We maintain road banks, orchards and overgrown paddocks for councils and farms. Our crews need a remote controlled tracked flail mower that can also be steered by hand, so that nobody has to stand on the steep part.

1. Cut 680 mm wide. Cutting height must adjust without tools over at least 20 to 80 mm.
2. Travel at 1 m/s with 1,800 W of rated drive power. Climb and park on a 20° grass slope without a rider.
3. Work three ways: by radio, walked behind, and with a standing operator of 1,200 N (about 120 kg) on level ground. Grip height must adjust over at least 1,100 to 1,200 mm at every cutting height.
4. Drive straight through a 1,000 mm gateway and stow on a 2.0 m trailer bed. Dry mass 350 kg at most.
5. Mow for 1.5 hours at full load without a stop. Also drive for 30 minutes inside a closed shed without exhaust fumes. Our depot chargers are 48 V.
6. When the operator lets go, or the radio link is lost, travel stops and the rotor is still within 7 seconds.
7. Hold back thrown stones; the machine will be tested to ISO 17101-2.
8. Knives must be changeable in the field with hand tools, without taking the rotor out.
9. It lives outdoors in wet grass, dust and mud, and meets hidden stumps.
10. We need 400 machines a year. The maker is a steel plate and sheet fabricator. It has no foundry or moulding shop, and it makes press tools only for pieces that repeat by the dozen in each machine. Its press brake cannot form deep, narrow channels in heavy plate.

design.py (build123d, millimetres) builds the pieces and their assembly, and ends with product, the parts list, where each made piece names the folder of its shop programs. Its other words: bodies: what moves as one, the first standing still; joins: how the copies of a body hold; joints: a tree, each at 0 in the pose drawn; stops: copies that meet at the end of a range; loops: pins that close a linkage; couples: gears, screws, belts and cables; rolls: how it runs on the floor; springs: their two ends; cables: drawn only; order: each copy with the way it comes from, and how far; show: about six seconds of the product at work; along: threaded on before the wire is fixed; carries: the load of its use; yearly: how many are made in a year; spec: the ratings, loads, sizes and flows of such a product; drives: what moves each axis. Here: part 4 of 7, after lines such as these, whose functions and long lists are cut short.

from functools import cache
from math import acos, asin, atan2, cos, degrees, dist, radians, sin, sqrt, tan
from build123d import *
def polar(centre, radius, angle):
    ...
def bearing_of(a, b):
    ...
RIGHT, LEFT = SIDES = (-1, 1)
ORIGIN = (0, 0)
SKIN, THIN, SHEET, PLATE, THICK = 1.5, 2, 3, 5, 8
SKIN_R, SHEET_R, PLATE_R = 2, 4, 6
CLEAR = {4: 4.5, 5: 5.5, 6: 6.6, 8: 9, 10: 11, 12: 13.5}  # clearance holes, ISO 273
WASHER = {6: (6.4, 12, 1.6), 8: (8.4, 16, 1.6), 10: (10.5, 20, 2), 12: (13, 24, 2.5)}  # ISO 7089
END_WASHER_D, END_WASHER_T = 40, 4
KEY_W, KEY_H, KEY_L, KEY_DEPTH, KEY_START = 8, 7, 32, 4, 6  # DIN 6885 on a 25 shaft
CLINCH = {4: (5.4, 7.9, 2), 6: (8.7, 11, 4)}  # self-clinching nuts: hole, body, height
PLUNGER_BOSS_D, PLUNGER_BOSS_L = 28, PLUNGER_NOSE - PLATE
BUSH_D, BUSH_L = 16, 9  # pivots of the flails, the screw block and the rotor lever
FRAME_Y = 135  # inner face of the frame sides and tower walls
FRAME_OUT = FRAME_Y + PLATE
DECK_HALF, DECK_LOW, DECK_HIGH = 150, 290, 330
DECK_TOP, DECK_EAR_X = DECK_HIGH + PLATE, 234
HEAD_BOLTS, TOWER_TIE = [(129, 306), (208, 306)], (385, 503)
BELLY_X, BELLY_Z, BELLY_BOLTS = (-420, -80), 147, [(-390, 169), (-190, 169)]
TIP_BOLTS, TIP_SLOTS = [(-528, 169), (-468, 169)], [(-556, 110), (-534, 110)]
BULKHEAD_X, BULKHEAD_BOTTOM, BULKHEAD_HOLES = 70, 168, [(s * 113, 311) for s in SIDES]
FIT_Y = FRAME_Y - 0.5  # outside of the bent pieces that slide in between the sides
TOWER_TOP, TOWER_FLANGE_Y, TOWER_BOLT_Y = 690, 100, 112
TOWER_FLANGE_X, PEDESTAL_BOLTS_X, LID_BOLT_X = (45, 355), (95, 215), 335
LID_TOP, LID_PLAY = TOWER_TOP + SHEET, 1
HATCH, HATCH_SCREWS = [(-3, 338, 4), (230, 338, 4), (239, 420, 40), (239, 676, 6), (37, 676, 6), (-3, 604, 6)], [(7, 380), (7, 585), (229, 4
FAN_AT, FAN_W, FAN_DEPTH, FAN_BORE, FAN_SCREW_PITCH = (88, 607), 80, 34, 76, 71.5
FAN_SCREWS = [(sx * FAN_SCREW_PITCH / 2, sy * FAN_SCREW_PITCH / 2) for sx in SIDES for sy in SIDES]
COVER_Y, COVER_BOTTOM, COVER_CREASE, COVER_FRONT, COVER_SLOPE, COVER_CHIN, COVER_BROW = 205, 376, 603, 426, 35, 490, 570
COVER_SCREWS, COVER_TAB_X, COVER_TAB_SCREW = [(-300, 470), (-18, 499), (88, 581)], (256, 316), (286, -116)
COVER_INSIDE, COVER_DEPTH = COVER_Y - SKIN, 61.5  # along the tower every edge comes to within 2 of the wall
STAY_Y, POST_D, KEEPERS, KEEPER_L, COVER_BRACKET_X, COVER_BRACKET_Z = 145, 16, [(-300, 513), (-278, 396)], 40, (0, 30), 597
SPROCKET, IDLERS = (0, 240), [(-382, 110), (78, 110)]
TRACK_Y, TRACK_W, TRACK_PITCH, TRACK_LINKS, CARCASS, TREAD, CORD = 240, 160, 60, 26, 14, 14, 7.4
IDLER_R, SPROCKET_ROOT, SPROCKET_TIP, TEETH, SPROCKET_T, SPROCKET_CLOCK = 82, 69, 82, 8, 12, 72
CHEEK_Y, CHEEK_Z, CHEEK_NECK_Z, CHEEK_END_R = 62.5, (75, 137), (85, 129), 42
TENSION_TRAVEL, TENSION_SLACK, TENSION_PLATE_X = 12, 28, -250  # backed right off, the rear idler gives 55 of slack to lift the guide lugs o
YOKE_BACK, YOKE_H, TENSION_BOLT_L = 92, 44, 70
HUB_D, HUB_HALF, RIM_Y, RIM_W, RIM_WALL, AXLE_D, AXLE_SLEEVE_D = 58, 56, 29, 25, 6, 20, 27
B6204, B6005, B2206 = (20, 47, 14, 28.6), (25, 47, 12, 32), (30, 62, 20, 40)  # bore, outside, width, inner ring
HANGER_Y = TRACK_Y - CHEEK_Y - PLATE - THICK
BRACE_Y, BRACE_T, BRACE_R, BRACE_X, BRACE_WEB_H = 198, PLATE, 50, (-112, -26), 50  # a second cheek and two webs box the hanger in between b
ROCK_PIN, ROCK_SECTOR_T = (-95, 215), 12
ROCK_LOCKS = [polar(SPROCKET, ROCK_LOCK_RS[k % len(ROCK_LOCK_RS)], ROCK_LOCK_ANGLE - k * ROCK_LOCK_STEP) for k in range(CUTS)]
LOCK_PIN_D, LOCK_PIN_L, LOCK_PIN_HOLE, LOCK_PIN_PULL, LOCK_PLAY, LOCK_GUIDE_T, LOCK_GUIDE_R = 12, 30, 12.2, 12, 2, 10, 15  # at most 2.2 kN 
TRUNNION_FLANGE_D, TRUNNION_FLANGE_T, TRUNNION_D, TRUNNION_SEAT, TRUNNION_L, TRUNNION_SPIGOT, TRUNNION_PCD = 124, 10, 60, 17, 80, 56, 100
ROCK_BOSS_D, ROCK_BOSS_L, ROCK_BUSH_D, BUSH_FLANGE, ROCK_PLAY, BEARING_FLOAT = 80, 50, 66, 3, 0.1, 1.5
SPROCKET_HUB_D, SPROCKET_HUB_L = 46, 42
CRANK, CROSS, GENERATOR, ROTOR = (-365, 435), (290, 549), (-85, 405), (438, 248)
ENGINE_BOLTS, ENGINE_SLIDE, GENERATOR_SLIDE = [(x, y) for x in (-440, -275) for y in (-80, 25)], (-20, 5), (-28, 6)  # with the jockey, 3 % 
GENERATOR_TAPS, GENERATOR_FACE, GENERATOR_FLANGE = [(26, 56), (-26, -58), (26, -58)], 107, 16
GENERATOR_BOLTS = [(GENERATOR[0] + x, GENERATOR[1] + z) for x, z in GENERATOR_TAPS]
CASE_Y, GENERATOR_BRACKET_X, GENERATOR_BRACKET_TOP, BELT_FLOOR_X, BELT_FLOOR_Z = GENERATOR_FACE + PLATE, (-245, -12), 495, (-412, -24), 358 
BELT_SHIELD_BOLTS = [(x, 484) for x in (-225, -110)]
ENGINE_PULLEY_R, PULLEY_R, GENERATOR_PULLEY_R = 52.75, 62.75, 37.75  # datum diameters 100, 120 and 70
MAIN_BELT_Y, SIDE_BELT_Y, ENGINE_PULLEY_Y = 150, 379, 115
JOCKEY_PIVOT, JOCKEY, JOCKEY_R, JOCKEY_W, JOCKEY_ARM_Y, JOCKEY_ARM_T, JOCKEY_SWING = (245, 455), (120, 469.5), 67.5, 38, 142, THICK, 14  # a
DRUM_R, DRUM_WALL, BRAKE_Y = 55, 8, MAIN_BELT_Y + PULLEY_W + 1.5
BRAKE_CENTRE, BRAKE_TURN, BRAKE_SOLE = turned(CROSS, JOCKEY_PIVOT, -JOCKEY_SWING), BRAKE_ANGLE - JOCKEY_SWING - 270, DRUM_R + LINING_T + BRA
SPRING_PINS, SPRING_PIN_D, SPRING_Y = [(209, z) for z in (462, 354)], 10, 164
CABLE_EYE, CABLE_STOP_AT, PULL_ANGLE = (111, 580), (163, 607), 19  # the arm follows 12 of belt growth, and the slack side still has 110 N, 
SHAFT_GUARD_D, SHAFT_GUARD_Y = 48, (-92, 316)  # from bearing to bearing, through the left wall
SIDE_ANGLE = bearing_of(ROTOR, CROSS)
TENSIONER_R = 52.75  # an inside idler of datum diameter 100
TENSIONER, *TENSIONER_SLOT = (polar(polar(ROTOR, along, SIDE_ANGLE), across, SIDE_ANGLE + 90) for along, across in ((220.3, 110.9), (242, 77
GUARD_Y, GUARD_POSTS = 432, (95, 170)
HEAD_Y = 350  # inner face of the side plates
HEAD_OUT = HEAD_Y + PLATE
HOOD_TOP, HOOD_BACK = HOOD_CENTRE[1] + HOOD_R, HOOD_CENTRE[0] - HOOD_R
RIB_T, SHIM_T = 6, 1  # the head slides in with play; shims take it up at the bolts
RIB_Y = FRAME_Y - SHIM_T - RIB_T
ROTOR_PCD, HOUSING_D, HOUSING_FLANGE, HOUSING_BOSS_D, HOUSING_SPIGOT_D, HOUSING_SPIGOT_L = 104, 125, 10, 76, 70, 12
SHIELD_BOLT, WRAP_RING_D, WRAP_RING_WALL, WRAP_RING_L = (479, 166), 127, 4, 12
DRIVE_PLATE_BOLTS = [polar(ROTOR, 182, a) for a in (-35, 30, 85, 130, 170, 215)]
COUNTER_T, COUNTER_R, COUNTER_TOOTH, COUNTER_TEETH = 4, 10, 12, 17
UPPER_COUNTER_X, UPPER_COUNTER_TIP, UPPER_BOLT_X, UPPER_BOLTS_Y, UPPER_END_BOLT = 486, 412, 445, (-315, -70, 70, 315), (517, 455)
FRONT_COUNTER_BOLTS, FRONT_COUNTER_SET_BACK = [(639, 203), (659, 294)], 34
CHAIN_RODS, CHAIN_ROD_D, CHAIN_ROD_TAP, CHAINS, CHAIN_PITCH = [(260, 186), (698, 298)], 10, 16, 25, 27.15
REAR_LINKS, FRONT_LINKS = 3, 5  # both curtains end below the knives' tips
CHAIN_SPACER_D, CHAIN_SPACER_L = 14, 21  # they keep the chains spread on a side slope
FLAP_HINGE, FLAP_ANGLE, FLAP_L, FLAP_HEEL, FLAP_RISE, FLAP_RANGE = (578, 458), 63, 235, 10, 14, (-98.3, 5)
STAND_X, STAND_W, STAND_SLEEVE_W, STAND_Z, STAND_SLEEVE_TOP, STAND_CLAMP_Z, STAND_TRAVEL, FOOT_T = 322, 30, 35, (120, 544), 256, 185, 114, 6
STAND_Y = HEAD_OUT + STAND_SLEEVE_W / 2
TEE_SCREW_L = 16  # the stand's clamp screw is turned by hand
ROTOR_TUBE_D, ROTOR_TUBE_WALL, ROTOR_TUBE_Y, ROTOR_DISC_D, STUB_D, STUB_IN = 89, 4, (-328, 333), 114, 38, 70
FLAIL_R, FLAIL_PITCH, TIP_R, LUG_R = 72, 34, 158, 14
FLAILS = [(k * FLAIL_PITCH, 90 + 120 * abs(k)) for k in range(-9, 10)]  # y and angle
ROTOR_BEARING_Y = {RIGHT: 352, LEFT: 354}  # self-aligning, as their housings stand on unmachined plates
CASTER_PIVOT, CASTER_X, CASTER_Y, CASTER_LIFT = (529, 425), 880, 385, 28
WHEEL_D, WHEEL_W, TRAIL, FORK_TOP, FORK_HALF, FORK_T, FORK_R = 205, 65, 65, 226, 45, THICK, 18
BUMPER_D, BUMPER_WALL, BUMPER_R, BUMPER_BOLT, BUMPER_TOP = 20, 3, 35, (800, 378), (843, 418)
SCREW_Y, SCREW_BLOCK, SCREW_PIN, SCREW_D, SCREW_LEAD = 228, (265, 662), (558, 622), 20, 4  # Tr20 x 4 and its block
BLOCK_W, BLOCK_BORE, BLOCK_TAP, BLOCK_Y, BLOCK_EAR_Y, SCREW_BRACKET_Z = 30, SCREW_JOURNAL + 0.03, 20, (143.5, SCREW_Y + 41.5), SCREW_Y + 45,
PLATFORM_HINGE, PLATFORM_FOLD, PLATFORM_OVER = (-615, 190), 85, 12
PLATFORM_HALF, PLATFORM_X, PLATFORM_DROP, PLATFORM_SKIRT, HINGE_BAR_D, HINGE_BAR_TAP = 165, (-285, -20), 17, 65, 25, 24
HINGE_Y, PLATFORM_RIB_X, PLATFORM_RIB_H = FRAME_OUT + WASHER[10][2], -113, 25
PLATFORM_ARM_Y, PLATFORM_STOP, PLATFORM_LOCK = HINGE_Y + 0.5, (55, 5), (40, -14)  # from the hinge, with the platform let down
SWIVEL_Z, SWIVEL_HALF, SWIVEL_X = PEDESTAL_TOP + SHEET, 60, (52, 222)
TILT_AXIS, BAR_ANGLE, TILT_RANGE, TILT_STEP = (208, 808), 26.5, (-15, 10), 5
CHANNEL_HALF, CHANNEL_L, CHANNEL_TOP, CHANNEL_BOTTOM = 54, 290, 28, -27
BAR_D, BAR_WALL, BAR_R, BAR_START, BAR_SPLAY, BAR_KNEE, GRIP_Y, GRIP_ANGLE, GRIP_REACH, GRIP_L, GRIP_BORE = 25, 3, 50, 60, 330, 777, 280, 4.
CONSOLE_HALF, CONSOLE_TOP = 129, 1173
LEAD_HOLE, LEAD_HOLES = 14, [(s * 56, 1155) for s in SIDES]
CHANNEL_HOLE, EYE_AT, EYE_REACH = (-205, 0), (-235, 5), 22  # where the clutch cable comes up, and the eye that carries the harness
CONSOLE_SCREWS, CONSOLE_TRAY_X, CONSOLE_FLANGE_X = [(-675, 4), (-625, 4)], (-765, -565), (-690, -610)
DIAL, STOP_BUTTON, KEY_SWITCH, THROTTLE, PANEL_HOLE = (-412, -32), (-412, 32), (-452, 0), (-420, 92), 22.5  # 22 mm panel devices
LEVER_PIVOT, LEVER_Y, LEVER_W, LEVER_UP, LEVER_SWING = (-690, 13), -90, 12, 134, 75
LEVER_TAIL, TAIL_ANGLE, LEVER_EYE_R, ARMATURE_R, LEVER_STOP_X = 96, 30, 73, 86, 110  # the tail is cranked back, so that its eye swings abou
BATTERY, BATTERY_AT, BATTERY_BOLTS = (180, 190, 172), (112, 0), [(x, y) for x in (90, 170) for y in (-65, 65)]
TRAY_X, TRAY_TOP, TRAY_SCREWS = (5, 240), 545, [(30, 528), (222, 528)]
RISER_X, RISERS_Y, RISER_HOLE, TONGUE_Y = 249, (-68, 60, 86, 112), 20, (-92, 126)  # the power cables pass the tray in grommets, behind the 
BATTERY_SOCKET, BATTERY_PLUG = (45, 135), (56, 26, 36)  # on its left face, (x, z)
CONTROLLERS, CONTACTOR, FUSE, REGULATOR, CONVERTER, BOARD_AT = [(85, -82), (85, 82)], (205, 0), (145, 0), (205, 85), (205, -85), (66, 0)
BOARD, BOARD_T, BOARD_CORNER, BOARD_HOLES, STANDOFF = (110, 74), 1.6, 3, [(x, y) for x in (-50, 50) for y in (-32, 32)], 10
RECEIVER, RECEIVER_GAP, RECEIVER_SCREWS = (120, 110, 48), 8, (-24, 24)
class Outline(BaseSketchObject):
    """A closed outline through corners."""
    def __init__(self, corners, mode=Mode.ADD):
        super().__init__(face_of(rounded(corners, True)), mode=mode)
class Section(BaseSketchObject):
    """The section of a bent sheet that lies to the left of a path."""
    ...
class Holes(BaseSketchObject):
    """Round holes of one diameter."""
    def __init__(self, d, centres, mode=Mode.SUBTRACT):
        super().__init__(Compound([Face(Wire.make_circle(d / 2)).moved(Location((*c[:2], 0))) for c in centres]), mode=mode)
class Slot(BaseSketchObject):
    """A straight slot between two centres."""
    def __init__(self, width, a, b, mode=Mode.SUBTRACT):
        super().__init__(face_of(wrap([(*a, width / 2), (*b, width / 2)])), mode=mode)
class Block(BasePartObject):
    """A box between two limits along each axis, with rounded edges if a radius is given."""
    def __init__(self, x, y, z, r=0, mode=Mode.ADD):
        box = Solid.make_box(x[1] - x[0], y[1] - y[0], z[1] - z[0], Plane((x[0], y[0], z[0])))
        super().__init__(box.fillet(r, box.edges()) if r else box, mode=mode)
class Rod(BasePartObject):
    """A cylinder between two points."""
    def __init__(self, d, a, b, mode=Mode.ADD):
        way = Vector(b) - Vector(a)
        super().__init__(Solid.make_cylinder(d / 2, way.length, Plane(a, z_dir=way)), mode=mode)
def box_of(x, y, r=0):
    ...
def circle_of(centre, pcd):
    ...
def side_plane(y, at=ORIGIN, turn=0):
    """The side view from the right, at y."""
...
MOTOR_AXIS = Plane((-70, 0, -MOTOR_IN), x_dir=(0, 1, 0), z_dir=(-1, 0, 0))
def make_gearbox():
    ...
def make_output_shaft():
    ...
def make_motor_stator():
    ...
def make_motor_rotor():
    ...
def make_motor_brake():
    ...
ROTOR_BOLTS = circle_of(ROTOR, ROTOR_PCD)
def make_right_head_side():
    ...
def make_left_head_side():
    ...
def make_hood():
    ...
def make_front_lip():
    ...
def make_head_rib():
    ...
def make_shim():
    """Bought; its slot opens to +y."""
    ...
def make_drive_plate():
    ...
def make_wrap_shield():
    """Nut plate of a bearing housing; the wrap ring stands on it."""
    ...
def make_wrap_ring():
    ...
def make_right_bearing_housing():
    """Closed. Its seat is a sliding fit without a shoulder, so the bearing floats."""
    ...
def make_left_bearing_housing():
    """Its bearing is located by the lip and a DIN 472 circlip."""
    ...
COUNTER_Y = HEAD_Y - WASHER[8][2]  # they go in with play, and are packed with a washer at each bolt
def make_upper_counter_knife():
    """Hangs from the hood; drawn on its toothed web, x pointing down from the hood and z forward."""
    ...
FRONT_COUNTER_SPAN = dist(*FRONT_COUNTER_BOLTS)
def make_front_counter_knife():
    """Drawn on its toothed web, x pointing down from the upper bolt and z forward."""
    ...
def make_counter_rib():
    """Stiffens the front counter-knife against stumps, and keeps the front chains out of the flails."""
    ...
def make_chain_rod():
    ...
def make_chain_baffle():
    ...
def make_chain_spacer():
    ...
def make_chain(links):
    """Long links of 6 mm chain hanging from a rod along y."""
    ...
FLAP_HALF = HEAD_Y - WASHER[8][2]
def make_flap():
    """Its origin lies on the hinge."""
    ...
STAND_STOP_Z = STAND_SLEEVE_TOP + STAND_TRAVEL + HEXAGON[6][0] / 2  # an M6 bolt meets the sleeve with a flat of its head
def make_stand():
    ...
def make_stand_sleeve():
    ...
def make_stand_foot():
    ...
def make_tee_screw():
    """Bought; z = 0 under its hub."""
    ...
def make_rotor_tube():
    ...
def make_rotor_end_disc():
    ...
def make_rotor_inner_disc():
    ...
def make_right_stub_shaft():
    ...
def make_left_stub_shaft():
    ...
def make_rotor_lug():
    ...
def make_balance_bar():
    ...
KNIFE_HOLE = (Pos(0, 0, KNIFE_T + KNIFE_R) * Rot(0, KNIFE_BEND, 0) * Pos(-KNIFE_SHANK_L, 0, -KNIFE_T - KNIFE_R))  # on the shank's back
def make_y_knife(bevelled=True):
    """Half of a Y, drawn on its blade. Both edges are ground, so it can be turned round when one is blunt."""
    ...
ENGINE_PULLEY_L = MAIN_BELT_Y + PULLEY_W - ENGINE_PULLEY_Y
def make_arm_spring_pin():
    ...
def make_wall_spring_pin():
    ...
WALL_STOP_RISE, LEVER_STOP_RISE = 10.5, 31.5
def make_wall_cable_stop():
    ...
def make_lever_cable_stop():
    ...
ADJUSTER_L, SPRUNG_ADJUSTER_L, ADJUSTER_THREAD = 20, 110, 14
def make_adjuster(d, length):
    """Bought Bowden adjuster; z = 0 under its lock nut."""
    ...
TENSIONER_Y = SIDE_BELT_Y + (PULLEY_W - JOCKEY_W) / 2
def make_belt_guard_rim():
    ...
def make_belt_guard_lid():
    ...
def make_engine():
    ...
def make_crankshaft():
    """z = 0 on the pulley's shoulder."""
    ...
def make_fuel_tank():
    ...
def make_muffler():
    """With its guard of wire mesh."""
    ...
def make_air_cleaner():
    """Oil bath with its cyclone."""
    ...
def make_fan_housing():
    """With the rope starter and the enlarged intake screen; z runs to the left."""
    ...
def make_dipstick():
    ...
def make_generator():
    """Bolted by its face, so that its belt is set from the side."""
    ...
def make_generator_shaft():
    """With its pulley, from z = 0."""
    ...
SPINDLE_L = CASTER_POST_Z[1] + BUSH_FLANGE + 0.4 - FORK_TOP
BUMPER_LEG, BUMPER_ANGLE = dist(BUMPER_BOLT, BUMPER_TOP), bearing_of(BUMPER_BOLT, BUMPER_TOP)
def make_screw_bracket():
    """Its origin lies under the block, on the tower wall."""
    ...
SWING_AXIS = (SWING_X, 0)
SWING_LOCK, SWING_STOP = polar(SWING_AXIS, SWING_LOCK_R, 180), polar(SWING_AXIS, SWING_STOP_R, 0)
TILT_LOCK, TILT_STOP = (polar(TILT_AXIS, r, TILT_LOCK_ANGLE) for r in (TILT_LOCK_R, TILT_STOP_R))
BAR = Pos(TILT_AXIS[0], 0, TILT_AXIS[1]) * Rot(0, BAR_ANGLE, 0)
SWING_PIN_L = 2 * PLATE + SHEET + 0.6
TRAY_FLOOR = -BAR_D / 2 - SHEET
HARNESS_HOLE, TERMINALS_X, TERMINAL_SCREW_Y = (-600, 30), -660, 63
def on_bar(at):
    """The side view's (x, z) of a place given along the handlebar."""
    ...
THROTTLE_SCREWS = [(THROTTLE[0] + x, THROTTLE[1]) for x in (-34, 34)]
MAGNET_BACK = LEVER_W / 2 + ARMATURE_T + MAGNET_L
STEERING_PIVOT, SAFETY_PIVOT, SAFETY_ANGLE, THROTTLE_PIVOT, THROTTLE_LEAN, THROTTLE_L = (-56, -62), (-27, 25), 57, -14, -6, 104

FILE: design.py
def make_steering_perch():
    with BuildPart() as p:
        Rod(34, (-72, 0, 0), (-40, 0, 0))
        with BuildSketch(Plane.XZ):
            Outline([(-72, -8), (-78, -20), (-114, -44, 3), (-80, -54), (-54, -90, 5), (-36, -70), (6, -62, 4), (-6, -34, 6), (-40, -24), (-40, -8)])
        extrude(amount=12, both=True)
        Rod(BAR_D, (-120, 0, 0), (-30, 0, 0), Mode.SUBTRACT)
        Block((-120, -42), (-6.2, 6.2), (-95, -22), mode=Mode.SUBTRACT)
        Rod(8, (STEERING_PIVOT[0], -12, STEERING_PIVOT[1]), (STEERING_PIVOT[0], 12, STEERING_PIVOT[1]))
        for s in SIDES:  # the pivot's heads
            Rod(13, (STEERING_PIVOT[0], s * 12, STEERING_PIVOT[1]), (STEERING_PIVOT[0], s * 15, STEERING_PIVOT[1]))
        with BuildSketch(Plane.XZ):  # rib over the return spring
            Slot(8, (-35, -57), (-24, -40), Mode.ADD)
        extrude(amount=15, both=True)
        Rod(8, (-35, 0, -66), (-35, 0, -94))  # travel screw
    return p.part


def make_steering_lever():
    with BuildPart() as p:
        with BuildSketch(Plane.XZ):
            Outline([(-46, -52, 8), (-110, -52, 80), (-200, -58, 60), (-244, -78, 2), (-240, -84, 2), (-197, -67, 50), (-110, -66, 80), (-46, -73, 8)])
            Holes(8.1, [STEERING_PIVOT])
        extrude(amount=6, both=True)
    return p.part


def make_safety_perch():
    x, z = SAFETY_PIVOT
    with BuildPart() as p:
        Rod(34, (x - 10, 0, 0), (x + 10, 0, 0))
        Block((x - 10, x + 10), (-16, 16), (4, z + 11), 3)
        Rod(BAR_D, (x - 10, 0, 0), (x + 10, 0, 0), Mode.SUBTRACT)
        Block((x - 10, x + 10), (-10.2, 10.2), (15, z + 11), mode=Mode.SUBTRACT)
        Rod(6, (x, -16, z), (x, 16, z))
    return p.part


def make_safety_lever():
    """About its pivot, as it lies when held down."""
    with BuildPart() as p:
        with BuildSketch(Plane.XZ):
            Outline([(7, -7, 7), (7, 12, 7), (-30, 12, 30), (-60, 6, 30), (-172, 2, 3), (-172, -6, 3)])
            Holes(6.1, [ORIGIN])
        extrude(amount=10, both=True)
    return p.part


def panel_device(depth, top):
    """A 22 mm panel device, put in from above; z = 0 on the panel."""
    with BuildPart() as p:
        with BuildSketch(Plane.XZ):
            Outline([(0, -depth), (10, -depth), (10, -16), (11, -16), (11, 0), *top])
        revolve(axis=Axis.Z)
    return p.part


def make_dial_body():
    return panel_device(36, [(14, 0), (14, 2), (3.05, 2), (3.05, -12), (0, -12)])


def make_dial_knob():
    with BuildPart() as p:
        with BuildSketch(Plane.XZ):
            Outline([(0, -11), (3, -11), (3, 2.5), (18, 2.5), (16, 18, 3), (0, 18)])
        revolve(axis=Axis.Z)
        Block((-16, 16), (-2.5, 2.5), (16, 23), 2)
    return p.part


def make_stop_button():
    return panel_device(44, [(14, 0), (14, 4), (9, 4), (9, 10), (17, 10), (17, 21, 7), (0, 23)])


def make_key_switch():
    return panel_device(34, [(14, 0), (14, 5, -1.5), (4, 5), (4, 3), (0, 3)])


def make_charge_socket():
    return panel_device(30, [(14, 0), (14, 3), (15, 3), (15, 9, 2), (0, 9)])


def make_throttle_case():
    """z = 0 under the panel."""
    with BuildPart() as p:
        with BuildSketch(Plane.XZ):
            Outline([(-42, 0), (-42, -14, 3), (-20, -32, 10), (42, -32, 6), (42, 0)])
        extrude(amount=11, both=True)
        Block((-24, 24), (-4.2, 4.2), (-26, 0), mode=Mode.SUBTRACT)
        Rod(6, (0, -11, THROTTLE_PIVOT), (0, 11, THROTTLE_PIVOT))
        with BuildSketch():
            Holes(5, [(x - THROTTLE[0], 0) for x, _ in THROTTLE_SCREWS], Mode.ADD)
        extrude(amount=-11, mode=Mode.SUBTRACT)
    return p.part


def make_throttle_lever():
    with BuildPart() as p:
        with BuildSketch(Plane.XZ):
            Outline(box_of((-4, 4), (0, THROTTLE_L)))
            Circle(9)
            Holes(6.1, [ORIGIN])
        extrude(amount=4, both=True)
    return p.part


# ---------------------------------------------------------------- electrics, but for the receiver

# length, width, height, and the places of its two screws
CASES = {"Motor controller": (150, 84, 46, [(-68, 0), (68, 0)]), "Contactor": (52, 66, 62, [(0, -26), (0, 26)]), "Fuse": (30, 72, 28, [(0, -29), (0, 29)]),
         "Regulator": (62, 88, 36, [(0, -37), (0, 37)]), "Converter": (62, 80, 30, [(0, -33), (0, 33)]), "Terminal block": (20, 140, 16, [(0, s * TERMINAL_SCREW_Y) for s in SIDES])}
CASE_PLACES = {"Motor controller": CONTROLLERS, "Contactor": [CONTACTOR], "Fuse": [FUSE], "Regulator": [REGULATOR], "Converter": [CONVERTER]}
CASE_FOOT = 4
CASE_SCREWS = [(x + u, y + v) for name, places in CASE_PLACES.items() for x, y in places for u, v in CASES[name][3]]
STANDOFFS = [(BOARD_AT[0] + x, BOARD_AT[1] + y) for x, y in BOARD_HOLES]


def make_power_tray():
    low = TRAY_SCREWS[0][1] - 13
    with BuildPart() as p:
        with BuildSketch(Plane.YZ.offset(TRAY_X[0])):
            Section([(FIT_Y, low), (FIT_Y, TRAY_TOP, SHEET), (-FIT_Y, TRAY_TOP, SHEET), (-FIT_Y, low)], SHEET)
        extrude(amount=TRAY_X[1] - TRAY_X[0])
        Block((TRAY_X[1], RISER_X + RISER_HOLE / 2 + 4), TONGUE_Y, (TRAY_TOP - SHEET, TRAY_TOP))
        with BuildSketch(Plane.XZ):
            Holes(CLINCH[6][0], TRAY_SCREWS, Mode.ADD)
        extrude(amount=FRAME_Y, both=True, mode=Mode.SUBTRACT)
        with BuildSketch(Plane.XY.offset(TRAY_TOP)):
            Holes(CLINCH[4][0], CASE_SCREWS, Mode.ADD)
            Holes(4.2, STANDOFFS, Mode.ADD)
            Holes(RISER_HOLE, [(RISER_X, y) for y in RISERS_Y], Mode.ADD)
        extrude(amount=-SHEET, mode=Mode.SUBTRACT)
    return p.part


def make_case(name, fins=0):
    """A bought potted unit on a foot with two holes."""
    length, width, height, screws = CASES[name]
    x, y = length / 2 - 15 * bool(screws[0][0]), width / 2 - 15 * bool(screws[0][1])
    with BuildPart() as p:
        with BuildSketch():
            RectangleRounded(length, width, 4)
            Holes(CLEAR[4], screws)
        extrude(amount=CASE_FOOT)
        Block((-x, x), (-y, y), (1, height), 2)
        if fins:
            with Locations((0, 0, height)), GridLocations(1, 2 * y / (fins + 1), 1, fins):
                Box(length, 4, 14, mode=Mode.SUBTRACT)
    return p.part


BATTERY_INSERTS = [(x - BATTERY_AT[0], y - BATTERY_AT[1]) for x, y in BATTERY_BOLTS]


def make_battery():
    length, width, height = BATTERY
    with BuildPart() as p:
        with BuildSketch():
            RectangleRounded(length, width, 8)
        extrude(amount=height)
        with BuildSketch():
            Holes(6, BATTERY_INSERTS, Mode.ADD)
        extrude(amount=14, mode=Mode.SUBTRACT)
        with BuildSketch(Plane.XY.offset(60)):  # handle
            Outline([(-76, width / 2), (-76, width / 2 + 34, 10), (44, width / 2 + 34, 10), (44, width / 2)])
            Outline([(-66, width / 2), (-66, width / 2 + 25, 4), (34, width / 2 + 25, 4), (34, width / 2)], Mode.SUBTRACT)
        extrude(amount=20)
        with BuildSketch(side_plane(width / 2, BATTERY_SOCKET)):
            Outline(plug_nose(0))
        extrude(amount=16, mode=Mode.SUBTRACT)
    return p.part


def plug_nose(over):
    """Two corners are cut off, so it goes in one way only."""
    x, z = 20 + over, 11 + over
    return [(-x, -z, 2), (x, -z, 2), (x, z, -6), (-x, z, -6)]


def make_battery_plug():
    """z = 0 on the battery's face; its leads leave toward +x."""
    length, height, width = BATTERY_PLUG
    with BuildPart() as p:
        Block((-length / 2, length / 2), (-width / 2, width / 2), (0, height), 3)
        with BuildSketch():
            Outline([(x, -z, r) for x, z, r in plug_nose(0.02)])
        extrude(amount=-15)
    return p.part


def make_cooling_fan():
    """Bought, with its filter; z = 0 on the hatch. Blades and filter mat are left out"""
    grille = FAN_DEPTH - 2
    with BuildPart() as p:
        with BuildSketch():
            RectangleRounded(FAN_W, FAN_W, 4)
            Holes(CLEAR[4], FAN_SCREWS)
        extrude(amount=FAN_DEPTH)
        Rod(FAN_BORE, (0, 0, 0), (0, 0, grille), Mode.SUBTRACT)
        Rod(34, (0, 0, 0), (0, 0, 23))
        for turn in (0, 90):
            Box(FAN_W, 4, 3, rotation=(0, 0, turn), align=(Align.CENTER, Align.CENTER, Align.MIN))
        with BuildSketch(Plane.XY.offset(grille)):
            with GridLocations(1, 7, 1, 11):
                Rectangle(FAN_W, 5)
            Circle(FAN_BORE / 2 - 1, mode=Mode.INTERSECT)
        extrude(amount=2, mode=Mode.SUBTRACT)
    return p.part


def make_logic_board():
    with BuildPart() as p:
        with BuildSketch():
            RectangleRounded(*BOARD, BOARD_CORNER)
            Holes(3.2, BOARD_HOLES)
        extrude(amount=BOARD_T)
    return p.part


RECEIVER_SCREW_Z = RECEIVER_GAP + 16

def make_receiver_bracket():
    half, top = RECEIVER[1] / 2 + THIN, RECEIVER_SCREW_Z + 10
    with BuildPart() as p:
        with BuildSketch(Plane.YZ):
            Section([(-half, top), (-half, 0, SKIN_R), (half, 0, SKIN_R), (half, top)], THIN)
        extrude(amount=54, both=True)
        with BuildSketch(Plane.XZ):
            Holes(CLEAR[5], [(x, RECEIVER_SCREW_Z) for x in RECEIVER_SCREWS], Mode.ADD)
        extrude(amount=half, both=True, mode=Mode.SUBTRACT)
        with BuildSketch():
            Holes(CLEAR[6], RECEIVER_BOLTS, Mode.ADD)
            Holes(LEAD_HOLE, [RECEIVER_LEAD], Mode.ADD)
        extrude(amount=THIN, mode=Mode.SUBTRACT)
    return p.part


def make_receiver():
    x, y = RECEIVER[0] / 2, RECEIVER[1] / 2
    with BuildPart() as p:
        Block((-x, x), (-y, y), (RECEIVER_GAP, RECEIVER_GAP + RECEIVER[2]), 7)
        for u in RECEIVER_SCREWS:
            for s in SIDES:
                Rod(5, (u, s * y, RECEIVER_SCREW_Z), (u, s * (y - 12), RECEIVER_SCREW_Z), Mode.SUBTRACT)
    return p.part


# ---------------------------------------------------------------- places


def side(y, at=ORIGIN, turn=0):
    return Location(side_plane(y, at, turn))


def plate(s, y, t):
    """A plate drawn in the side view, lying from y to y + t on side s."""
    return side(-y if s == RIGHT else y + t)


def out(s, at, y):
    """On side s, y from the middle, its axis pointing outward."""
    return Location(Plane((at[0], s * y, at[1]), x_dir=(1, 0, 0), z_dir=(0, s, 0)))


def inward(s, at, y):
    return out(-s, at, -y)


def up(at, z):
    return Pos(at[0], at[1], z)


def down(at, z):
    return Pos(at[0], at[1], z) * Rot(180, 0, 0)


def lengthwise(x, y, z, way):
    return Location(Plane((x, y, z), x_dir=(0, 1, 0), z_dir=(way, 0, 0)))


def rise(z):
    return Pos(0, 0, z)


FLIP = Rot(180, 0, 0)
PLATFORM = Pos(PLATFORM_HINGE[0], 0, PLATFORM_HINGE[1]) * Rot(0, PLATFORM_FOLD, 0)
ENGINE = Pos(CRANK[0], 0, CRANK[1])
TRACKS = [side(s * TRACK_Y) for s in SIDES]
IDLER_PLACES = [side(s * TRACK_Y, at) for s in SIDES for at in IDLERS]
IDLER_ENDS = [at * turn for at in IDLER_PLACES for turn in (Location(), FLIP)]
GEARMOTORS = [out(s, SPROCKET, FRAME_Y) for s in SIDES]
SPROCKET_HUBS = [out(s, SPROCKET, FRAME_OUT + TRUNNION_L) for s in SIDES]
SHIELD_Y = {RIGHT: HEAD_Y - THICK, LEFT: HEAD_OUT - THICK}
HOUSING_Y = {RIGHT: HEAD_OUT, LEFT: HEAD_OUT + PLATE}
FLAIL_PINS = [(y, polar(ROTOR, FLAIL_R, angle), angle, 1 if 0 <= y < FLAILS[-1][0] or y == FLAILS[0][0] else -1) for y, angle in FLAILS]  # y, place, angle, the side of the bolt's head: the end ones draw out inward
LUG_OUT = BUSH_L / 2 + PLATE
PULLEYS = [out(RIGHT, CROSS, MAIN_BELT_Y), out(LEFT, CROSS, SIDE_BELT_Y), out(LEFT, ROTOR, SIDE_BELT_Y)]
BRAKE = side(-BRAKE_Y, BRAKE_CENTRE, BRAKE_TURN)
BRAKE_CARRIER = BRAKE * Pos(0, -BRAKE_SOLE, 0) * Rot(90, 0, 0)
CRANK_SHOULDER = out(RIGHT, CRANK, ENGINE_PULLEY_Y)
FLANGE_BEARINGS = [(RIGHT, FRAME_Y), (LEFT, HEAD_OUT)]
JOCKEYS = [out(RIGHT, JOCKEY, JOCKEY_ARM_Y + JOCKEY_ARM_T), out(LEFT, TENSIONER, TENSIONER_Y)]
PIVOTS = [out(RIGHT, CASTER_PIVOT, HEAD_OUT), out(LEFT, CASTER_PIVOT, HEAD_OUT), out(RIGHT, JOCKEY_PIVOT, FRAME_OUT)]
CASTERS = [(CASTER_X, s * CASTER_Y) for s in SIDES]
BUMPER = Pos(BUMPER_BOLT[0], 0, BUMPER_BOLT[1]) * Rot(0, -BUMPER_ANGLE, 0)
SCREW_ANGLE = bearing_of(SCREW_BLOCK, SCREW_PIN)
SCREW_WAY = (cos(radians(SCREW_ANGLE)), 0, sin(radians(SCREW_ANGLE)))
BLOCK = Pos(SCREW_BLOCK[0], SCREW_Y, SCREW_BLOCK[1]) * Rot(0, -SCREW_ANGLE, 0)
SCREW = BLOCK * Rot(0, 90, 0)
COUNTER_ANGLE = bearing_of(*FRONT_COUNTER_BOLTS[::-1])
COUNTER_AT = polar(FRONT_COUNTER_BOLTS[1], FRONT_COUNTER_SET_BACK, COUNTER_ANGLE - 90)
FRONT_COUNTER = Pos(COUNTER_AT[0], 0, COUNTER_AT[1]) * Rot(0, -COUNTER_ANGLE, 0)
CURTAINS = [[Pos(x, (k - CHAINS // 2) * CHAIN_PITCH, z) for k in range(CHAINS)] for x, z in CHAIN_RODS]
STAND_PLAY = (STAND_SLEEVE_W - STAND_W) / 2 - THIN  # taken up by the clamp bolt
STAND, STAND_FACE = (STAND_X, STAND_PLAY - STAND_Y), STAND_Y - STAND_PLAY + STAND_W / 2
GRIPS = [BAR * Pos(-BAR_KNEE, s * GRIP_Y, 0) * Rot(0, GRIP_ANGLE - BAR_ANGLE, 0) for s in SIDES]
PLUNGER_BOSSES = [inward(LEFT, PLATFORM_LOCK_AT, FRAME_Y), up(SWING_LOCK, SWIVEL_Z + PLATE), out(LEFT, TILT_LOCK, SWIVEL_HALF)]
PLUNGERS = [at * rise(PLUNGER_BOSS_L) for at in PLUNGER_BOSSES]
HANGER_WEBS = [lengthwise(x, s * (HANGER_Y + THICK + BRACE_Y) / 2, BEAM_TOP, 1) for s in SIDES for x in (BRACE_X[0] + 2, BRACE_X[1] - 2 - PLATE)]
LOCK_PINS = [out(s, ROCK_LOCKS[0], HANGER_Y + THICK) for s in SIDES]
LEVER = BAR * side(LEVER_Y + THICK / 2, LEVER_PIVOT)
LEVER_BUSH = BAR * side(LEVER_Y + BUSH_L / 2, LEVER_PIVOT)
TAIL = BAR * Pos(LEVER_PIVOT[0], LEVER_Y, LEVER_PIVOT[1]) * Rot(0, TAIL_ANGLE, 0)
MAGNET = TAIL * lengthwise(-MAGNET_BACK, 0, -ARMATURE_R, 1)
LEVER_STOP = BAR * lengthwise(LEVER_PIVOT[0] + LEVER_STOP_X, LEVER_Y, TRAY_FLOOR, -1)
EYE = BAR * lengthwise(EYE_AT[0], CHANNEL_HALF + EYE_REACH, EYE_AT[1], 1)
WALL_STOP = Pos(CABLE_STOP_AT[0], -FRAME_OUT, CABLE_STOP_AT[1]) * Rot(0, 90 - PULL_ANGLE, 0) * Rot(0, 0, 180)
LEVER_ADJUSTER, WALL_ADJUSTER = LEVER_STOP * Pos(0, LEVER_STOP_RISE, 0) * FLIP, WALL_STOP * Pos(0, WALL_STOP_RISE, THICK)
CLINCHED = {  # the M6 nuts that each piece carries
    "Right tower wall": [down(COVER_TAB_SCREW, TOWER_TOP - PLATE)], "Left tower wall": [inward(LEFT, at, FRAME_Y) for at in HATCH_SCREWS], "Cover bracket": [inward(RIGHT, at, COVER_INSIDE - PLATE) for at in COVER_SCREWS[1:]],
    "Belly plate": [inward(s, at, FIT_Y - SHEET) for s in SIDES for at in BELLY_BOLTS], "Power tray": [inward(s, at, FIT_Y - SHEET) for s in SIDES for at in TRAY_SCREWS],
    "Console tray": [inward(s, on_bar(at), CONSOLE_HALF - THIN - SHEET) for s in SIDES for at in CONSOLE_SCREWS], "Tower lid": [LID_FRONT * down(at, -SHEET) for at in RECEIVER_BOLTS],
    "Generator bracket": [inward(RIGHT, at, GENERATOR_FACE) for at in BELT_SHIELD_BOLTS]}
LID_BOLTS = [(x, s * TOWER_BOLT_Y) for s in SIDES for x in (*PEDESTAL_BOLTS_X, LID_BOLT_X)]
FAN = out(LEFT, FAN_AT, FRAME_OUT + THIN)
BATTERY_PLUGGED = out(LEFT, (BATTERY_AT[0] + BATTERY_SOCKET[0], DECK_TOP + BATTERY_SOCKET[1]), BATTERY[1] / 2)
THROTTLE_AXIS = up(THROTTLE, CONSOLE_TOP - THIN + THROTTLE_PIVOT) * Rot(0, THROTTLE_LEAN, 0)
BUSHED = [*[out(s, PLATFORM_HINGE, HINGE_Y) for s in SIDES], inward(LEFT, SCREW_BLOCK, BLOCK_Y[0]), out(LEFT, SCREW_BLOCK, BLOCK_Y[1]), LEVER_BUSH]
END_WASHERS = [*[at * rise(SPROCKET_HUB_L) for at in SPROCKET_HUBS], CRANK_SHOULDER * rise(ENGINE_PULLEY_L), *[up(at, FORK_TOP + SPINDLE_L) for at in CASTERS], down(SWING_AXIS, SWIVEL_Z + PLATE - SWING_PIN_L)]
MAIN_BELT = ((*CRANK, ENGINE_PULLEY_R), (*JOCKEY, -JOCKEY_R), (*CROSS, PULLEY_R))
SIDE_BELT = ((*CROSS, PULLEY_R), (*TENSIONER, TENSIONER_R), (*ROTOR, PULLEY_R))
GENERATOR_BELT = ((*CRANK, ENGINE_PULLEY_R), (*GENERATOR, GENERATOR_PULLEY_R))

if __name__ == "__main__":
    assembly = Compound(children=[
        # main frame
        *[plate(s, FRAME_Y, PLATE) * make_frame_side() for s in SIDES],  # Frame side
        Location() * make_deck(),  # Deck-1
        plate(RIGHT, FRAME_Y, PLATE) * make_right_tower_wall(),  # Right tower wall-1
        plate(LEFT, FRAME_Y, PLATE) * make_left_tower_wall(),  # Left tower wall-1
        *[plate(s, FRAME_OUT, ROCK_SECTOR_T) * make_rock_sector() for s in SIDES],  # Rock sector
        *[plate(s, FRAME_OUT, ROCK_SECTOR_T) * make_lock_sector() for s in SIDES],  # Lock sector
        lengthwise(BULKHEAD_X, 0, 0, 1) * make_bulkhead(),  # Bulkhead-1
        side(FRAME_Y, PLATFORM_HINGE) * make_hinge_bar(),  # Hinge bar-1
        Pos(PLATFORM_HINGE[0], 0, PLATFORM_HINGE[1] + HINGE_BAR_D / 2) * make_hoop(),  # Hoop-1
        *[out(s, PLATFORM_STOP_AT, FRAME_Y) * make_platform_stop() for s in SIDES],  # Platform stop
        *[at * make_plunger_boss() for at in PLUNGER_BOSSES],  # Plunger boss
        plate(RIGHT, STAY_Y, PLATE) * make_cover_stay(),  # Cover stay-1
        out(RIGHT, COVER_SCREWS[0], STAY_Y + PLATE) * make_cover_post(),  # Cover post-1
        *[out(RIGHT, at, STAY_Y + PLATE) * make_belt_keeper() for at in KEEPERS],  # Belt keeper
        Location() * make_cover_bracket(),  # Cover bracket-1
        plate(RIGHT, GENERATOR_FACE, PLATE) * make_generator_bracket(),  # Generator bracket-1
        Location() * make_belt_floor(),  # Belt floor-1
        plate(RIGHT, CASE_Y, THIN) * make_belt_shield(),  # Belt shield-1
        *[out(RIGHT, at, CASE_Y + THIN) * make_bolt(6, 12) for at in BELT_SHIELD_BOLTS],  # Belt shield bolt
        *[down(at, TOWER_TOP - PLATE) * make_weld_nut(8) for at in LID_BOLTS],  # Tower weld nut
        *[at * make_clinch_nut(6) for places in CLINCHED.values() for at in places],  # Clinch nut
        plate(LEFT, FRAME_OUT, THIN) * make_tower_hatch(),  # Tower hatch-1
        *[out(LEFT, at, FRAME_OUT + THIN) * make_bolt(6, 12) for at in HATCH_SCREWS],  # Hatch bolt
        FAN * make_cooling_fan(),  # Cooling fan-1
        *[FAN * up(at, FAN_DEPTH) * make_cap_screw(4, 40) for at in FAN_SCREWS],  # Fan screw
        *[FAN * down(at, -THIN) * make_clinch_nut(4) for at in FAN_SCREWS],  # Fan clinch nut
        out(LEFT, CROSS, SHAFT_GUARD_Y[0]) * make_shaft_guard(),  # Shaft guard-1
        Pos(SCREW_BLOCK[0], FRAME_OUT, SCREW_BRACKET_Z) * make_screw_bracket(),  # Screw bracket-1
        out(RIGHT, SPRING_PINS[0], JOCKEY_ARM_Y) * make_arm_spring_pin(),  # Arm spring pin-1
        out(RIGHT, SPRING_PINS[1], FRAME_Y) * make_wall_spring_pin(),  # Wall spring pin-1
        WALL_STOP * make_wall_cable_stop(),  # Wall cable stop-1
        LEVER_STOP * make_lever_cable_stop(),  # Lever cable stop-1
        LEVER_ADJUSTER * make_adjuster(11, ADJUSTER_L),  # Cable adjuster-1
        WALL_ADJUSTER * make_adjuster(20, SPRUNG_ADJUSTER_L),  # Sprung cable adjuster-1
        Location() * make_belly_plate(),  # Belly plate-1
        *[out(s, at, FRAME_OUT) * make_bolt(6, 12) for s in SIDES for at in BELLY_BOLTS],  # Belly bolt
        *[plate(s, FRAME_Y - PLATE, PLATE) * make_tip_guard() for s in SIDES],  # Tip guard
        *[out(s, at, FRAME_OUT) * make_bolt(8, 20) for s in SIDES for at in TIP_BOLTS],  # Tip guard bolt
        *[inward(s, at, FRAME_Y - PLATE) * make_nut(8) for s in SIDES for at in TIP_BOLTS],  # Tip guard nut
        # tower lid and covers
        Location() * make_tower_lid(),  # Tower lid-1
        *[up(at, LID_TOP) * make_bolt(8, 16) for at in LID_BOLTS if at[0] == LID_BOLT_X],  # Lid bolt
        *[up(at, LID_TOP + PLATE) * make_bolt(8, 20) for at in LID_BOLTS if at[0] != LID_BOLT_X],  # Pedestal bolt
        up(COVER_TAB_SCREW, LID_TOP + SKIN) * make_bolt(6, 16),  # Cover tab bolt-1
        side(SKIN - COVER_Y) * make_side_cover(),  # Side cover-1
        side(SKIN - COVER_Y) * make_cover_rim(),  # Cover rim-1
        Location() * make_cover_pan(),  # Cover pan-1
        side(-COVER_INSIDE) * make_finger_plate(),  # Finger plate-1
        side(GUARD_Y, ROTOR, SIDE_ANGLE) * make_belt_guard_rim(),  # Belt guard rim-1
        side(GUARD_Y, ROTOR, SIDE_ANGLE) * make_belt_guard_lid(),  # Belt guard lid-1
        *[at * make_bolt(6, 12) for at in (*[out(RIGHT, at, COVER_Y) for at in COVER_SCREWS], *[out(LEFT, polar(ROTOR, x, SIDE_ANGLE), GUARD_Y + SKIN) for x in GUARD_POSTS])],  # Cover bolt
        # platform
        PLATFORM * make_platform(),  # Platform-1
        *[PLATFORM * plate(s, PLATFORM_ARM_Y, THICK) * make_platform_arm() for s in SIDES],  # Platform arm
        PLATFORM * lengthwise(PLATFORM_RIB_X, 0, -PLATFORM_DROP - SHEET, 1) * make_platform_rib(),  # Platform rib-1
        *[out(s, PLATFORM_HINGE, FRAME_OUT) * make_washer(10) for s in SIDES],  # Hinge washer
        *[at * make_pivot_bush() for at in BUSHED],  # Pivot bush
        *[at * rise(BUSH_L) * make_washer(10) for at in BUSHED],  # Bush washer
        *[at * rise(BUSH_L + 2) * make_bolt(10, 35) for at in BUSHED[:2]],  # Platform bolt
        *[at * rise(BUSH_L + 2) * make_bolt(10, 25) for at in BUSHED[2:4]],  # Block bolt
        LEVER_BUSH * rise(BUSH_L + 2) * make_bolt(10, 20),  # Lever bolt-1
        *[at * make_plunger() for at in PLUNGERS],  # Index plunger
        *[at * make_plunger_pin() for at in PLUNGERS],  # Plunger pin
        # track drives
        *[at * make_gearbox() for at in GEARMOTORS],  # Gearbox
        *[at * make_output_shaft() for at in GEARMOTORS],  # Output shaft
        *[at * Location(MOTOR_AXIS) * make_motor_stator() for at in GEARMOTORS],  # Motor stator
        *[at * Location(MOTOR_AXIS) * make_motor_rotor() for at in GEARMOTORS],  # Motor rotor
        *[at * Location(MOTOR_AXIS) * make_motor_brake() for at in GEARMOTORS],  # Motor brake
        *[out(s, SPROCKET, FRAME_OUT) * make_trunnion() for s in SIDES],  # Trunnion
        *[out(s, at, FRAME_OUT + TRUNNION_FLANGE_T) * make_bolt(10, 30) for s in SIDES for at in circle_of(SPROCKET, TRUNNION_PCD)],  # Trunnion bolt
        *[at * rise(-B6005[2]) * make_outer_ring(B6005) for at in SPROCKET_HUBS],  # Sprocket bearing outer ring
        *[at * rise(-B6005[2]) * make_inner_ring(B6005) for at in SPROCKET_HUBS],  # Sprocket bearing inner ring
        *[out(s, SPROCKET, FRAME_OUT + TRUNNION_CLIP + 0.1) * make_circlip(57, 69, 2) for s in SIDES],  # Trunnion circlip
        *[at * make_sprocket_hub() for at in SPROCKET_HUBS],  # Sprocket hub
        *[side(s * TRACK_Y + SPROCKET_T / 2, SPROCKET, SPROCKET_CLOCK) * make_sprocket() for s in SIDES],  # Sprocket
        *[at * rise(KEY_START) * make_key() for at in (*SPROCKET_HUBS, *PULLEYS)],  # Key
        *[at * make_end_washer() for at in END_WASHERS],  # End washer
        *[at * rise(END_WASHER_T) * make_bolt(10, 20) for at in END_WASHERS],  # End bolt
        # track frames
        *[at * make_track() for at in TRACKS],  # Rubber track
        *[at * rise(z) * make_track_cheek() for at in TRACKS for z in (CHEEK_Y, -CHEEK_Y - PLATE)],  # Track cheek
        TRACKS[0] * make_right_track_beam(),  # Right track beam-1
        TRACKS[1] * make_left_track_beam(),  # Left track beam-1
        *[lengthwise(TENSION_PLATE_X, s * TRACK_Y, 0, 1) * make_tension_plate() for s in SIDES],  # Tension plate
        *[at * make_mud_scraper() for at in TRACKS],  # Mud scraper
        *[plate(s, HANGER_Y, THICK) * make_track_hanger() for s in SIDES],  # Track hanger
        *[plate(s, BRACE_Y, BRACE_T) * make_hanger_brace() for s in SIDES],  # Hanger brace
        *[at * make_hanger_web() for at in HANGER_WEBS],  # Hanger web
        *[plate(s, HANGER_Y - LOCK_GUIDE_T, LOCK_GUIDE_T) * make_lock_guide() for s in SIDES],  # Lock guide
        *[at * make_lock_pin() for at in LOCK_PINS],  # Lock pin
        *[out(s, SPROCKET, FRAME_OUT + TRUNNION_SEAT + BUSH_FLANGE) * make_rock_boss() for s in SIDES],  # Rock boss
        *[out(s, SPROCKET, FRAME_OUT + TRUNNION_SEAT + BUSH_FLANGE) * end * make_rock_bush() for s in SIDES for end in (FLIP, rise(ROCK_BOSS_L))],  # Rock bush
        *[inward(s, ROCK_PIN, HANGER_Y + THICK) * make_rock_stop() for s in SIDES],  # Rock stop
        *[at * make_tension_yoke() for at in IDLER_PLACES[::2]],  # Tension yoke
        *[lengthwise(IDLERS[0][0] + YOKE_BACK + TENSION_BOLT_L, s * TRACK_Y, IDLERS[0][1], 1) * make_bolt(12, TENSION_BOLT_L) for s in SIDES],  # Tension bolt
        *[lengthwise(TENSION_PLATE_X + THICK, s * TRACK_Y, IDLERS[0][1], 1) * make_nut(12, False, 6) for s in SIDES],  # Tension nut
        *[lengthwise(TENSION_PLATE_X, s * TRACK_Y, IDLERS[0][1], -1) * make_weld_nut(12) for s in SIDES],  # Beam weld nut
        *[at * make_idler_hub() for at in IDLER_PLACES],  # Idler hub
        *[at * rise(RIM_Y) * make_idler_disc() for at in IDLER_ENDS],  # Idler disc
        *[at * rise(RIM_Y) * make_idler_rim() for at in IDLER_ENDS],  # Idler rim
        *[at * make_idler_axle() for at in IDLER_PLACES],  # Idler axle
        *[at * rise(HUB_HALF - B6204[2]) * make_outer_ring(B6204) for at in IDLER_ENDS],  # Idler bearing outer ring
        *[at * rise(HUB_HALF - B6204[2]) * make_inner_ring(B6204) for at in IDLER_ENDS],  # Idler bearing inner ring
        *[at * rise(HUB_HALF) * make_axle_sleeve() for at in IDLER_ENDS],  # Axle sleeve
        *[at * rise(CHEEK_Y + PLATE) * make_washer(10) for at in IDLER_ENDS],  # Axle washer
        *[at * rise(CHEEK_Y + PLATE + 2) * make_bolt(10, 25) for at in IDLER_ENDS],  # Axle bolt
        # cutting head
        plate(RIGHT, HEAD_Y, PLATE) * make_right_head_side(),  # Right head side-1
        plate(LEFT, HEAD_Y, PLATE) * make_left_head_side(),  # Left head side-1
        Location() * make_hood(),  # Hood-1
        Location() * make_front_lip(),  # Front lip-1
        Location() * make_chain_baffle(),  # Chain baffle-1
        *[plate(s, RIB_Y, RIB_T) * make_head_rib() for s in SIDES],  # Head rib
        *[out(s, at, FRAME_OUT) * make_bolt(12, 30) for s in SIDES for at in (*HEAD_BOLTS, TOWER_TIE)],  # Head bolt
        *[plate(s, FRAME_Y - SHIM_T, SHIM_T) * Pos(*at) * Rot(0, 0, 180 * (at == TOWER_TIE)) * make_shim() for s in SIDES for at in (*HEAD_BOLTS, TOWER_TIE)],  # Head shim
        *[inward(s, at, RIB_Y) * make_nut(12) for s in SIDES for at in (*HEAD_BOLTS, TOWER_TIE)],  # Head nut
        plate(LEFT, HEAD_OUT, PLATE) * make_drive_plate(),  # Drive plate-1
        *[out(LEFT, polar(ROTOR, x, SIDE_ANGLE), HEAD_OUT + PLATE) * make_guard_post() for x in GUARD_POSTS],  # Guard post
        *[out(LEFT, at, HEAD_OUT + PLATE) * make_bolt(8, 16) for at in DRIVE_PLATE_BOLTS],  # Drive plate bolt
        *[inward(LEFT, at, HEAD_Y) * make_weld_nut(8) for at in DRIVE_PLATE_BOLTS],  # Head weld nut
        *[plate(s, SHIELD_Y[s], THICK) * make_wrap_shield() for s in SIDES],  # Wrap shield
        *[inward(s, ROTOR, SHIELD_Y[s]) * make_wrap_ring() for s in SIDES],  # Wrap ring
        *[out(s, SHIELD_BOLT, HOUSING_Y[s]) * make_bolt(8, 12) for s in SIDES],  # Shield bolt
        out(RIGHT, ROTOR, HOUSING_Y[RIGHT]) * make_right_bearing_housing(),  # Right bearing housing-1
        out(LEFT, ROTOR, HOUSING_Y[LEFT]) * make_left_bearing_housing(),  # Left bearing housing-1
        *[out(s, at, HOUSING_Y[s] + HOUSING_FLANGE) * make_bolt(10, 25) for s in SIDES for at in ROTOR_BOLTS],  # Housing bolt
        *[out(s, ROTOR, ROTOR_BEARING_Y[s]) * make_outer_ring(B2206) for s in SIDES],  # Rotor bearing outer ring
        *[out(s, ROTOR, ROTOR_BEARING_Y[s]) * make_inner_ring(B2206) for s in SIDES],  # Rotor bearing inner ring
        *[out(s, ROTOR, ROTOR_BEARING_Y[s] + B2206[2]) * make_circlip(28.6, 37, 1.5) for s in SIDES],  # Rotor circlip
        inward(LEFT, ROTOR, ROTOR_BEARING_Y[LEFT]) * make_circlip(55, 65, 2),  # Housing circlip-1
        Pos(UPPER_COUNTER_X, 0, HOOD_TOP - SHEET) * Rot(0, 90, 0) * make_upper_counter_knife(),  # Upper counter-knife-1
        FRONT_COUNTER * make_front_counter_knife(),  # Front counter-knife-1
        FRONT_COUNTER * lengthwise(FRONT_COUNTER_SPAN - 22, 0, COUNTER_T, 1) * make_counter_rib(),  # Counter rib-1
        *[inward(s, at, HEAD_Y) * make_washer(8) for s in SIDES for at in (UPPER_END_BOLT, *FRONT_COUNTER_BOLTS)],  # Packing washer
        *[at * make_bolt(8, 25) for at in (*[out(s, at, HEAD_OUT) for s in SIDES for at in (UPPER_END_BOLT, *FRONT_COUNTER_BOLTS)], *[up((UPPER_BOLT_X, y), HOOD_TOP) for y in UPPER_BOLTS_Y])],  # Counter bolt

        *[at * make_nut(8) for at in (*[inward(s, at, COUNTER_Y - COUNTER_T) for s in SIDES for at in (UPPER_END_BOLT, *FRONT_COUNTER_BOLTS)], *[down((UPPER_BOLT_X, y), HOOD_TOP - SHEET - COUNTER_T) for y in UPPER_BOLTS_Y])],  # Counter nut
        *[side(HEAD_Y, at) * make_chain_rod() for at in CHAIN_RODS],  # Chain rod
        *[at * make_chain(REAR_LINKS) for at in CURTAINS[0]],  # Guard chain
        *[at * make_chain(FRONT_LINKS) for at in CURTAINS[1]],  # Front chain
        *[side((k + 0.5 - CHAINS // 2) * CHAIN_PITCH + CHAIN_SPACER_L / 2, at) * make_chain_spacer() for at in CHAIN_RODS for k in range(-1, CHAINS)],  # Chain spacer
        *[out(s, at, HEAD_OUT) * make_bolt(6, 16) for s in SIDES for at in CHAIN_RODS],  # Chain rod bolt
        Pos(FLAP_HINGE[0], 0, FLAP_HINGE[1]) * Rot(0, -FLAP_ANGLE, 0) * make_flap(),  # Flap-1
        *[inward(s, FLAP_HINGE, y) * make_washer(8) for s in SIDES for y in (HEAD_Y, FLAP_HALF - THIN)],  # Friction washer
        *[out(s, FLAP_HINGE, HEAD_OUT) * make_bolt(8, 20) for s in SIDES],  # Flap bolt
        *[inward(s, FLAP_HINGE, FLAP_HALF - THIN - WASHER[8][2]) * make_nut(8) for s in SIDES],  # Flap nut
        up((STAND_X, -STAND_Y), STAND_Z[0]) * make_stand_sleeve(),  # Stand sleeve-1
        up(STAND, STAND_Z[0]) * make_stand(),  # Stand-1
        up(STAND, STAND_Z[0]) * make_stand_foot(),  # Stand foot-1
        *[at * make_weld_nut(10) for at in (out(RIGHT, (STAND_X, STAND_CLAMP_Z), HEAD_OUT + STAND_SLEEVE_W), out(LEFT, TILT_STOP, SWIVEL_HALF))],  # Weld nut
        out(RIGHT, (STAND_X, STAND_CLAMP_Z), STAND_FACE + TEE_SCREW_L) * make_tee_screw(),  # Stand clamp bolt-1
        lengthwise(STAND_X - STAND_W / 2, STAND[1], STAND_STOP_Z, -1) * make_bolt(6, 40),  # Stand stop bolt-1
        lengthwise(STAND_X + STAND_W / 2, STAND[1], STAND_STOP_Z, 1) * make_nut(6),  # Stand stop nut-1
        # rotor
        side(ROTOR_TUBE_Y[1], ROTOR) * make_rotor_tube(),  # Rotor tube-1
        *[out(s, ROTOR, abs(y)) * make_rotor_end_disc() for s, y in zip(SIDES, ROTOR_TUBE_Y)],  # Rotor end disc
        *[out(s, ROTOR, abs(y) - STUB_IN + THICK) * make_rotor_inner_disc() for s, y in zip(SIDES, ROTOR_TUBE_Y)],  # Rotor inner disc
        out(RIGHT, ROTOR, ROTOR_BEARING_Y[RIGHT]) * make_right_stub_shaft(),  # Right stub shaft-1
        out(LEFT, ROTOR, ROTOR_BEARING_Y[LEFT]) * make_left_stub_shaft(),  # Left stub shaft-1
        side(0, ROTOR, FLAILS[0][1] + 180) * make_balance_bar(),  # Balance bar-1
        *[side(y + face, ROTOR, angle) * make_rotor_lug() for y, angle in FLAILS for face in (-BUSH_L / 2, LUG_OUT)],  # Rotor lug
        *[side(y + 0.1 * k, at, angle) * (FLIP if k > 0 else Location()) * KNIFE_HOLE.inverse() * make_y_knife() for y, at, angle, _ in FLAIL_PINS for k in SIDES],  # Y knife
        *[side(y + BUSH_L / 2, at) * make_pivot_bush() for y, at, _, _ in FLAIL_PINS],  # Flail bush
        *[out(s, at, s * y + LUG_OUT) * make_bolt(10, 35) for y, at, _, s in FLAIL_PINS],  # Flail bolt
        *[inward(s, at, s * y - LUG_OUT) * make_nut(10) for y, at, _, s in FLAIL_PINS],  # Flail nut
        # engine and generator
        ENGINE * make_engine(),  # Engine-1
        CRANK_SHOULDER * make_crankshaft(),  # Crankshaft-1
        ENGINE * make_fuel_tank(),  # Fuel tank-1
        ENGINE * make_muffler(),  # Muffler-1
        ENGINE * Pos(225, 100, 190) * make_air_cleaner(),  # Air cleaner-1
        out(LEFT, CRANK, 75) * make_fan_housing(),  # Fan housing-1
        ENGINE * Location(Plane((-141, -70, -40), x_dir=(15, 0, 31), z_dir=(-31, 0, 15))) * make_dipstick(),  # Dipstick-1
        *[down(at, DECK_LOW) * make_bolt(10, 25) for at in ENGINE_BOLTS],  # Engine bolt
        Pos(GENERATOR[0], 0, GENERATOR[1]) * make_generator(),  # Generator-1
        out(RIGHT, GENERATOR, ENGINE_PULLEY_Y) * make_generator_shaft(),  # Generator shaft-1
        *[out(RIGHT, at, CASE_Y) * make_washer(8) for at in GENERATOR_BOLTS],  # Generator washer
        *[out(RIGHT, at, CASE_Y + WASHER[8][2]) * make_bolt(8, 20) for at in GENERATOR_BOLTS],  # Generator bolt
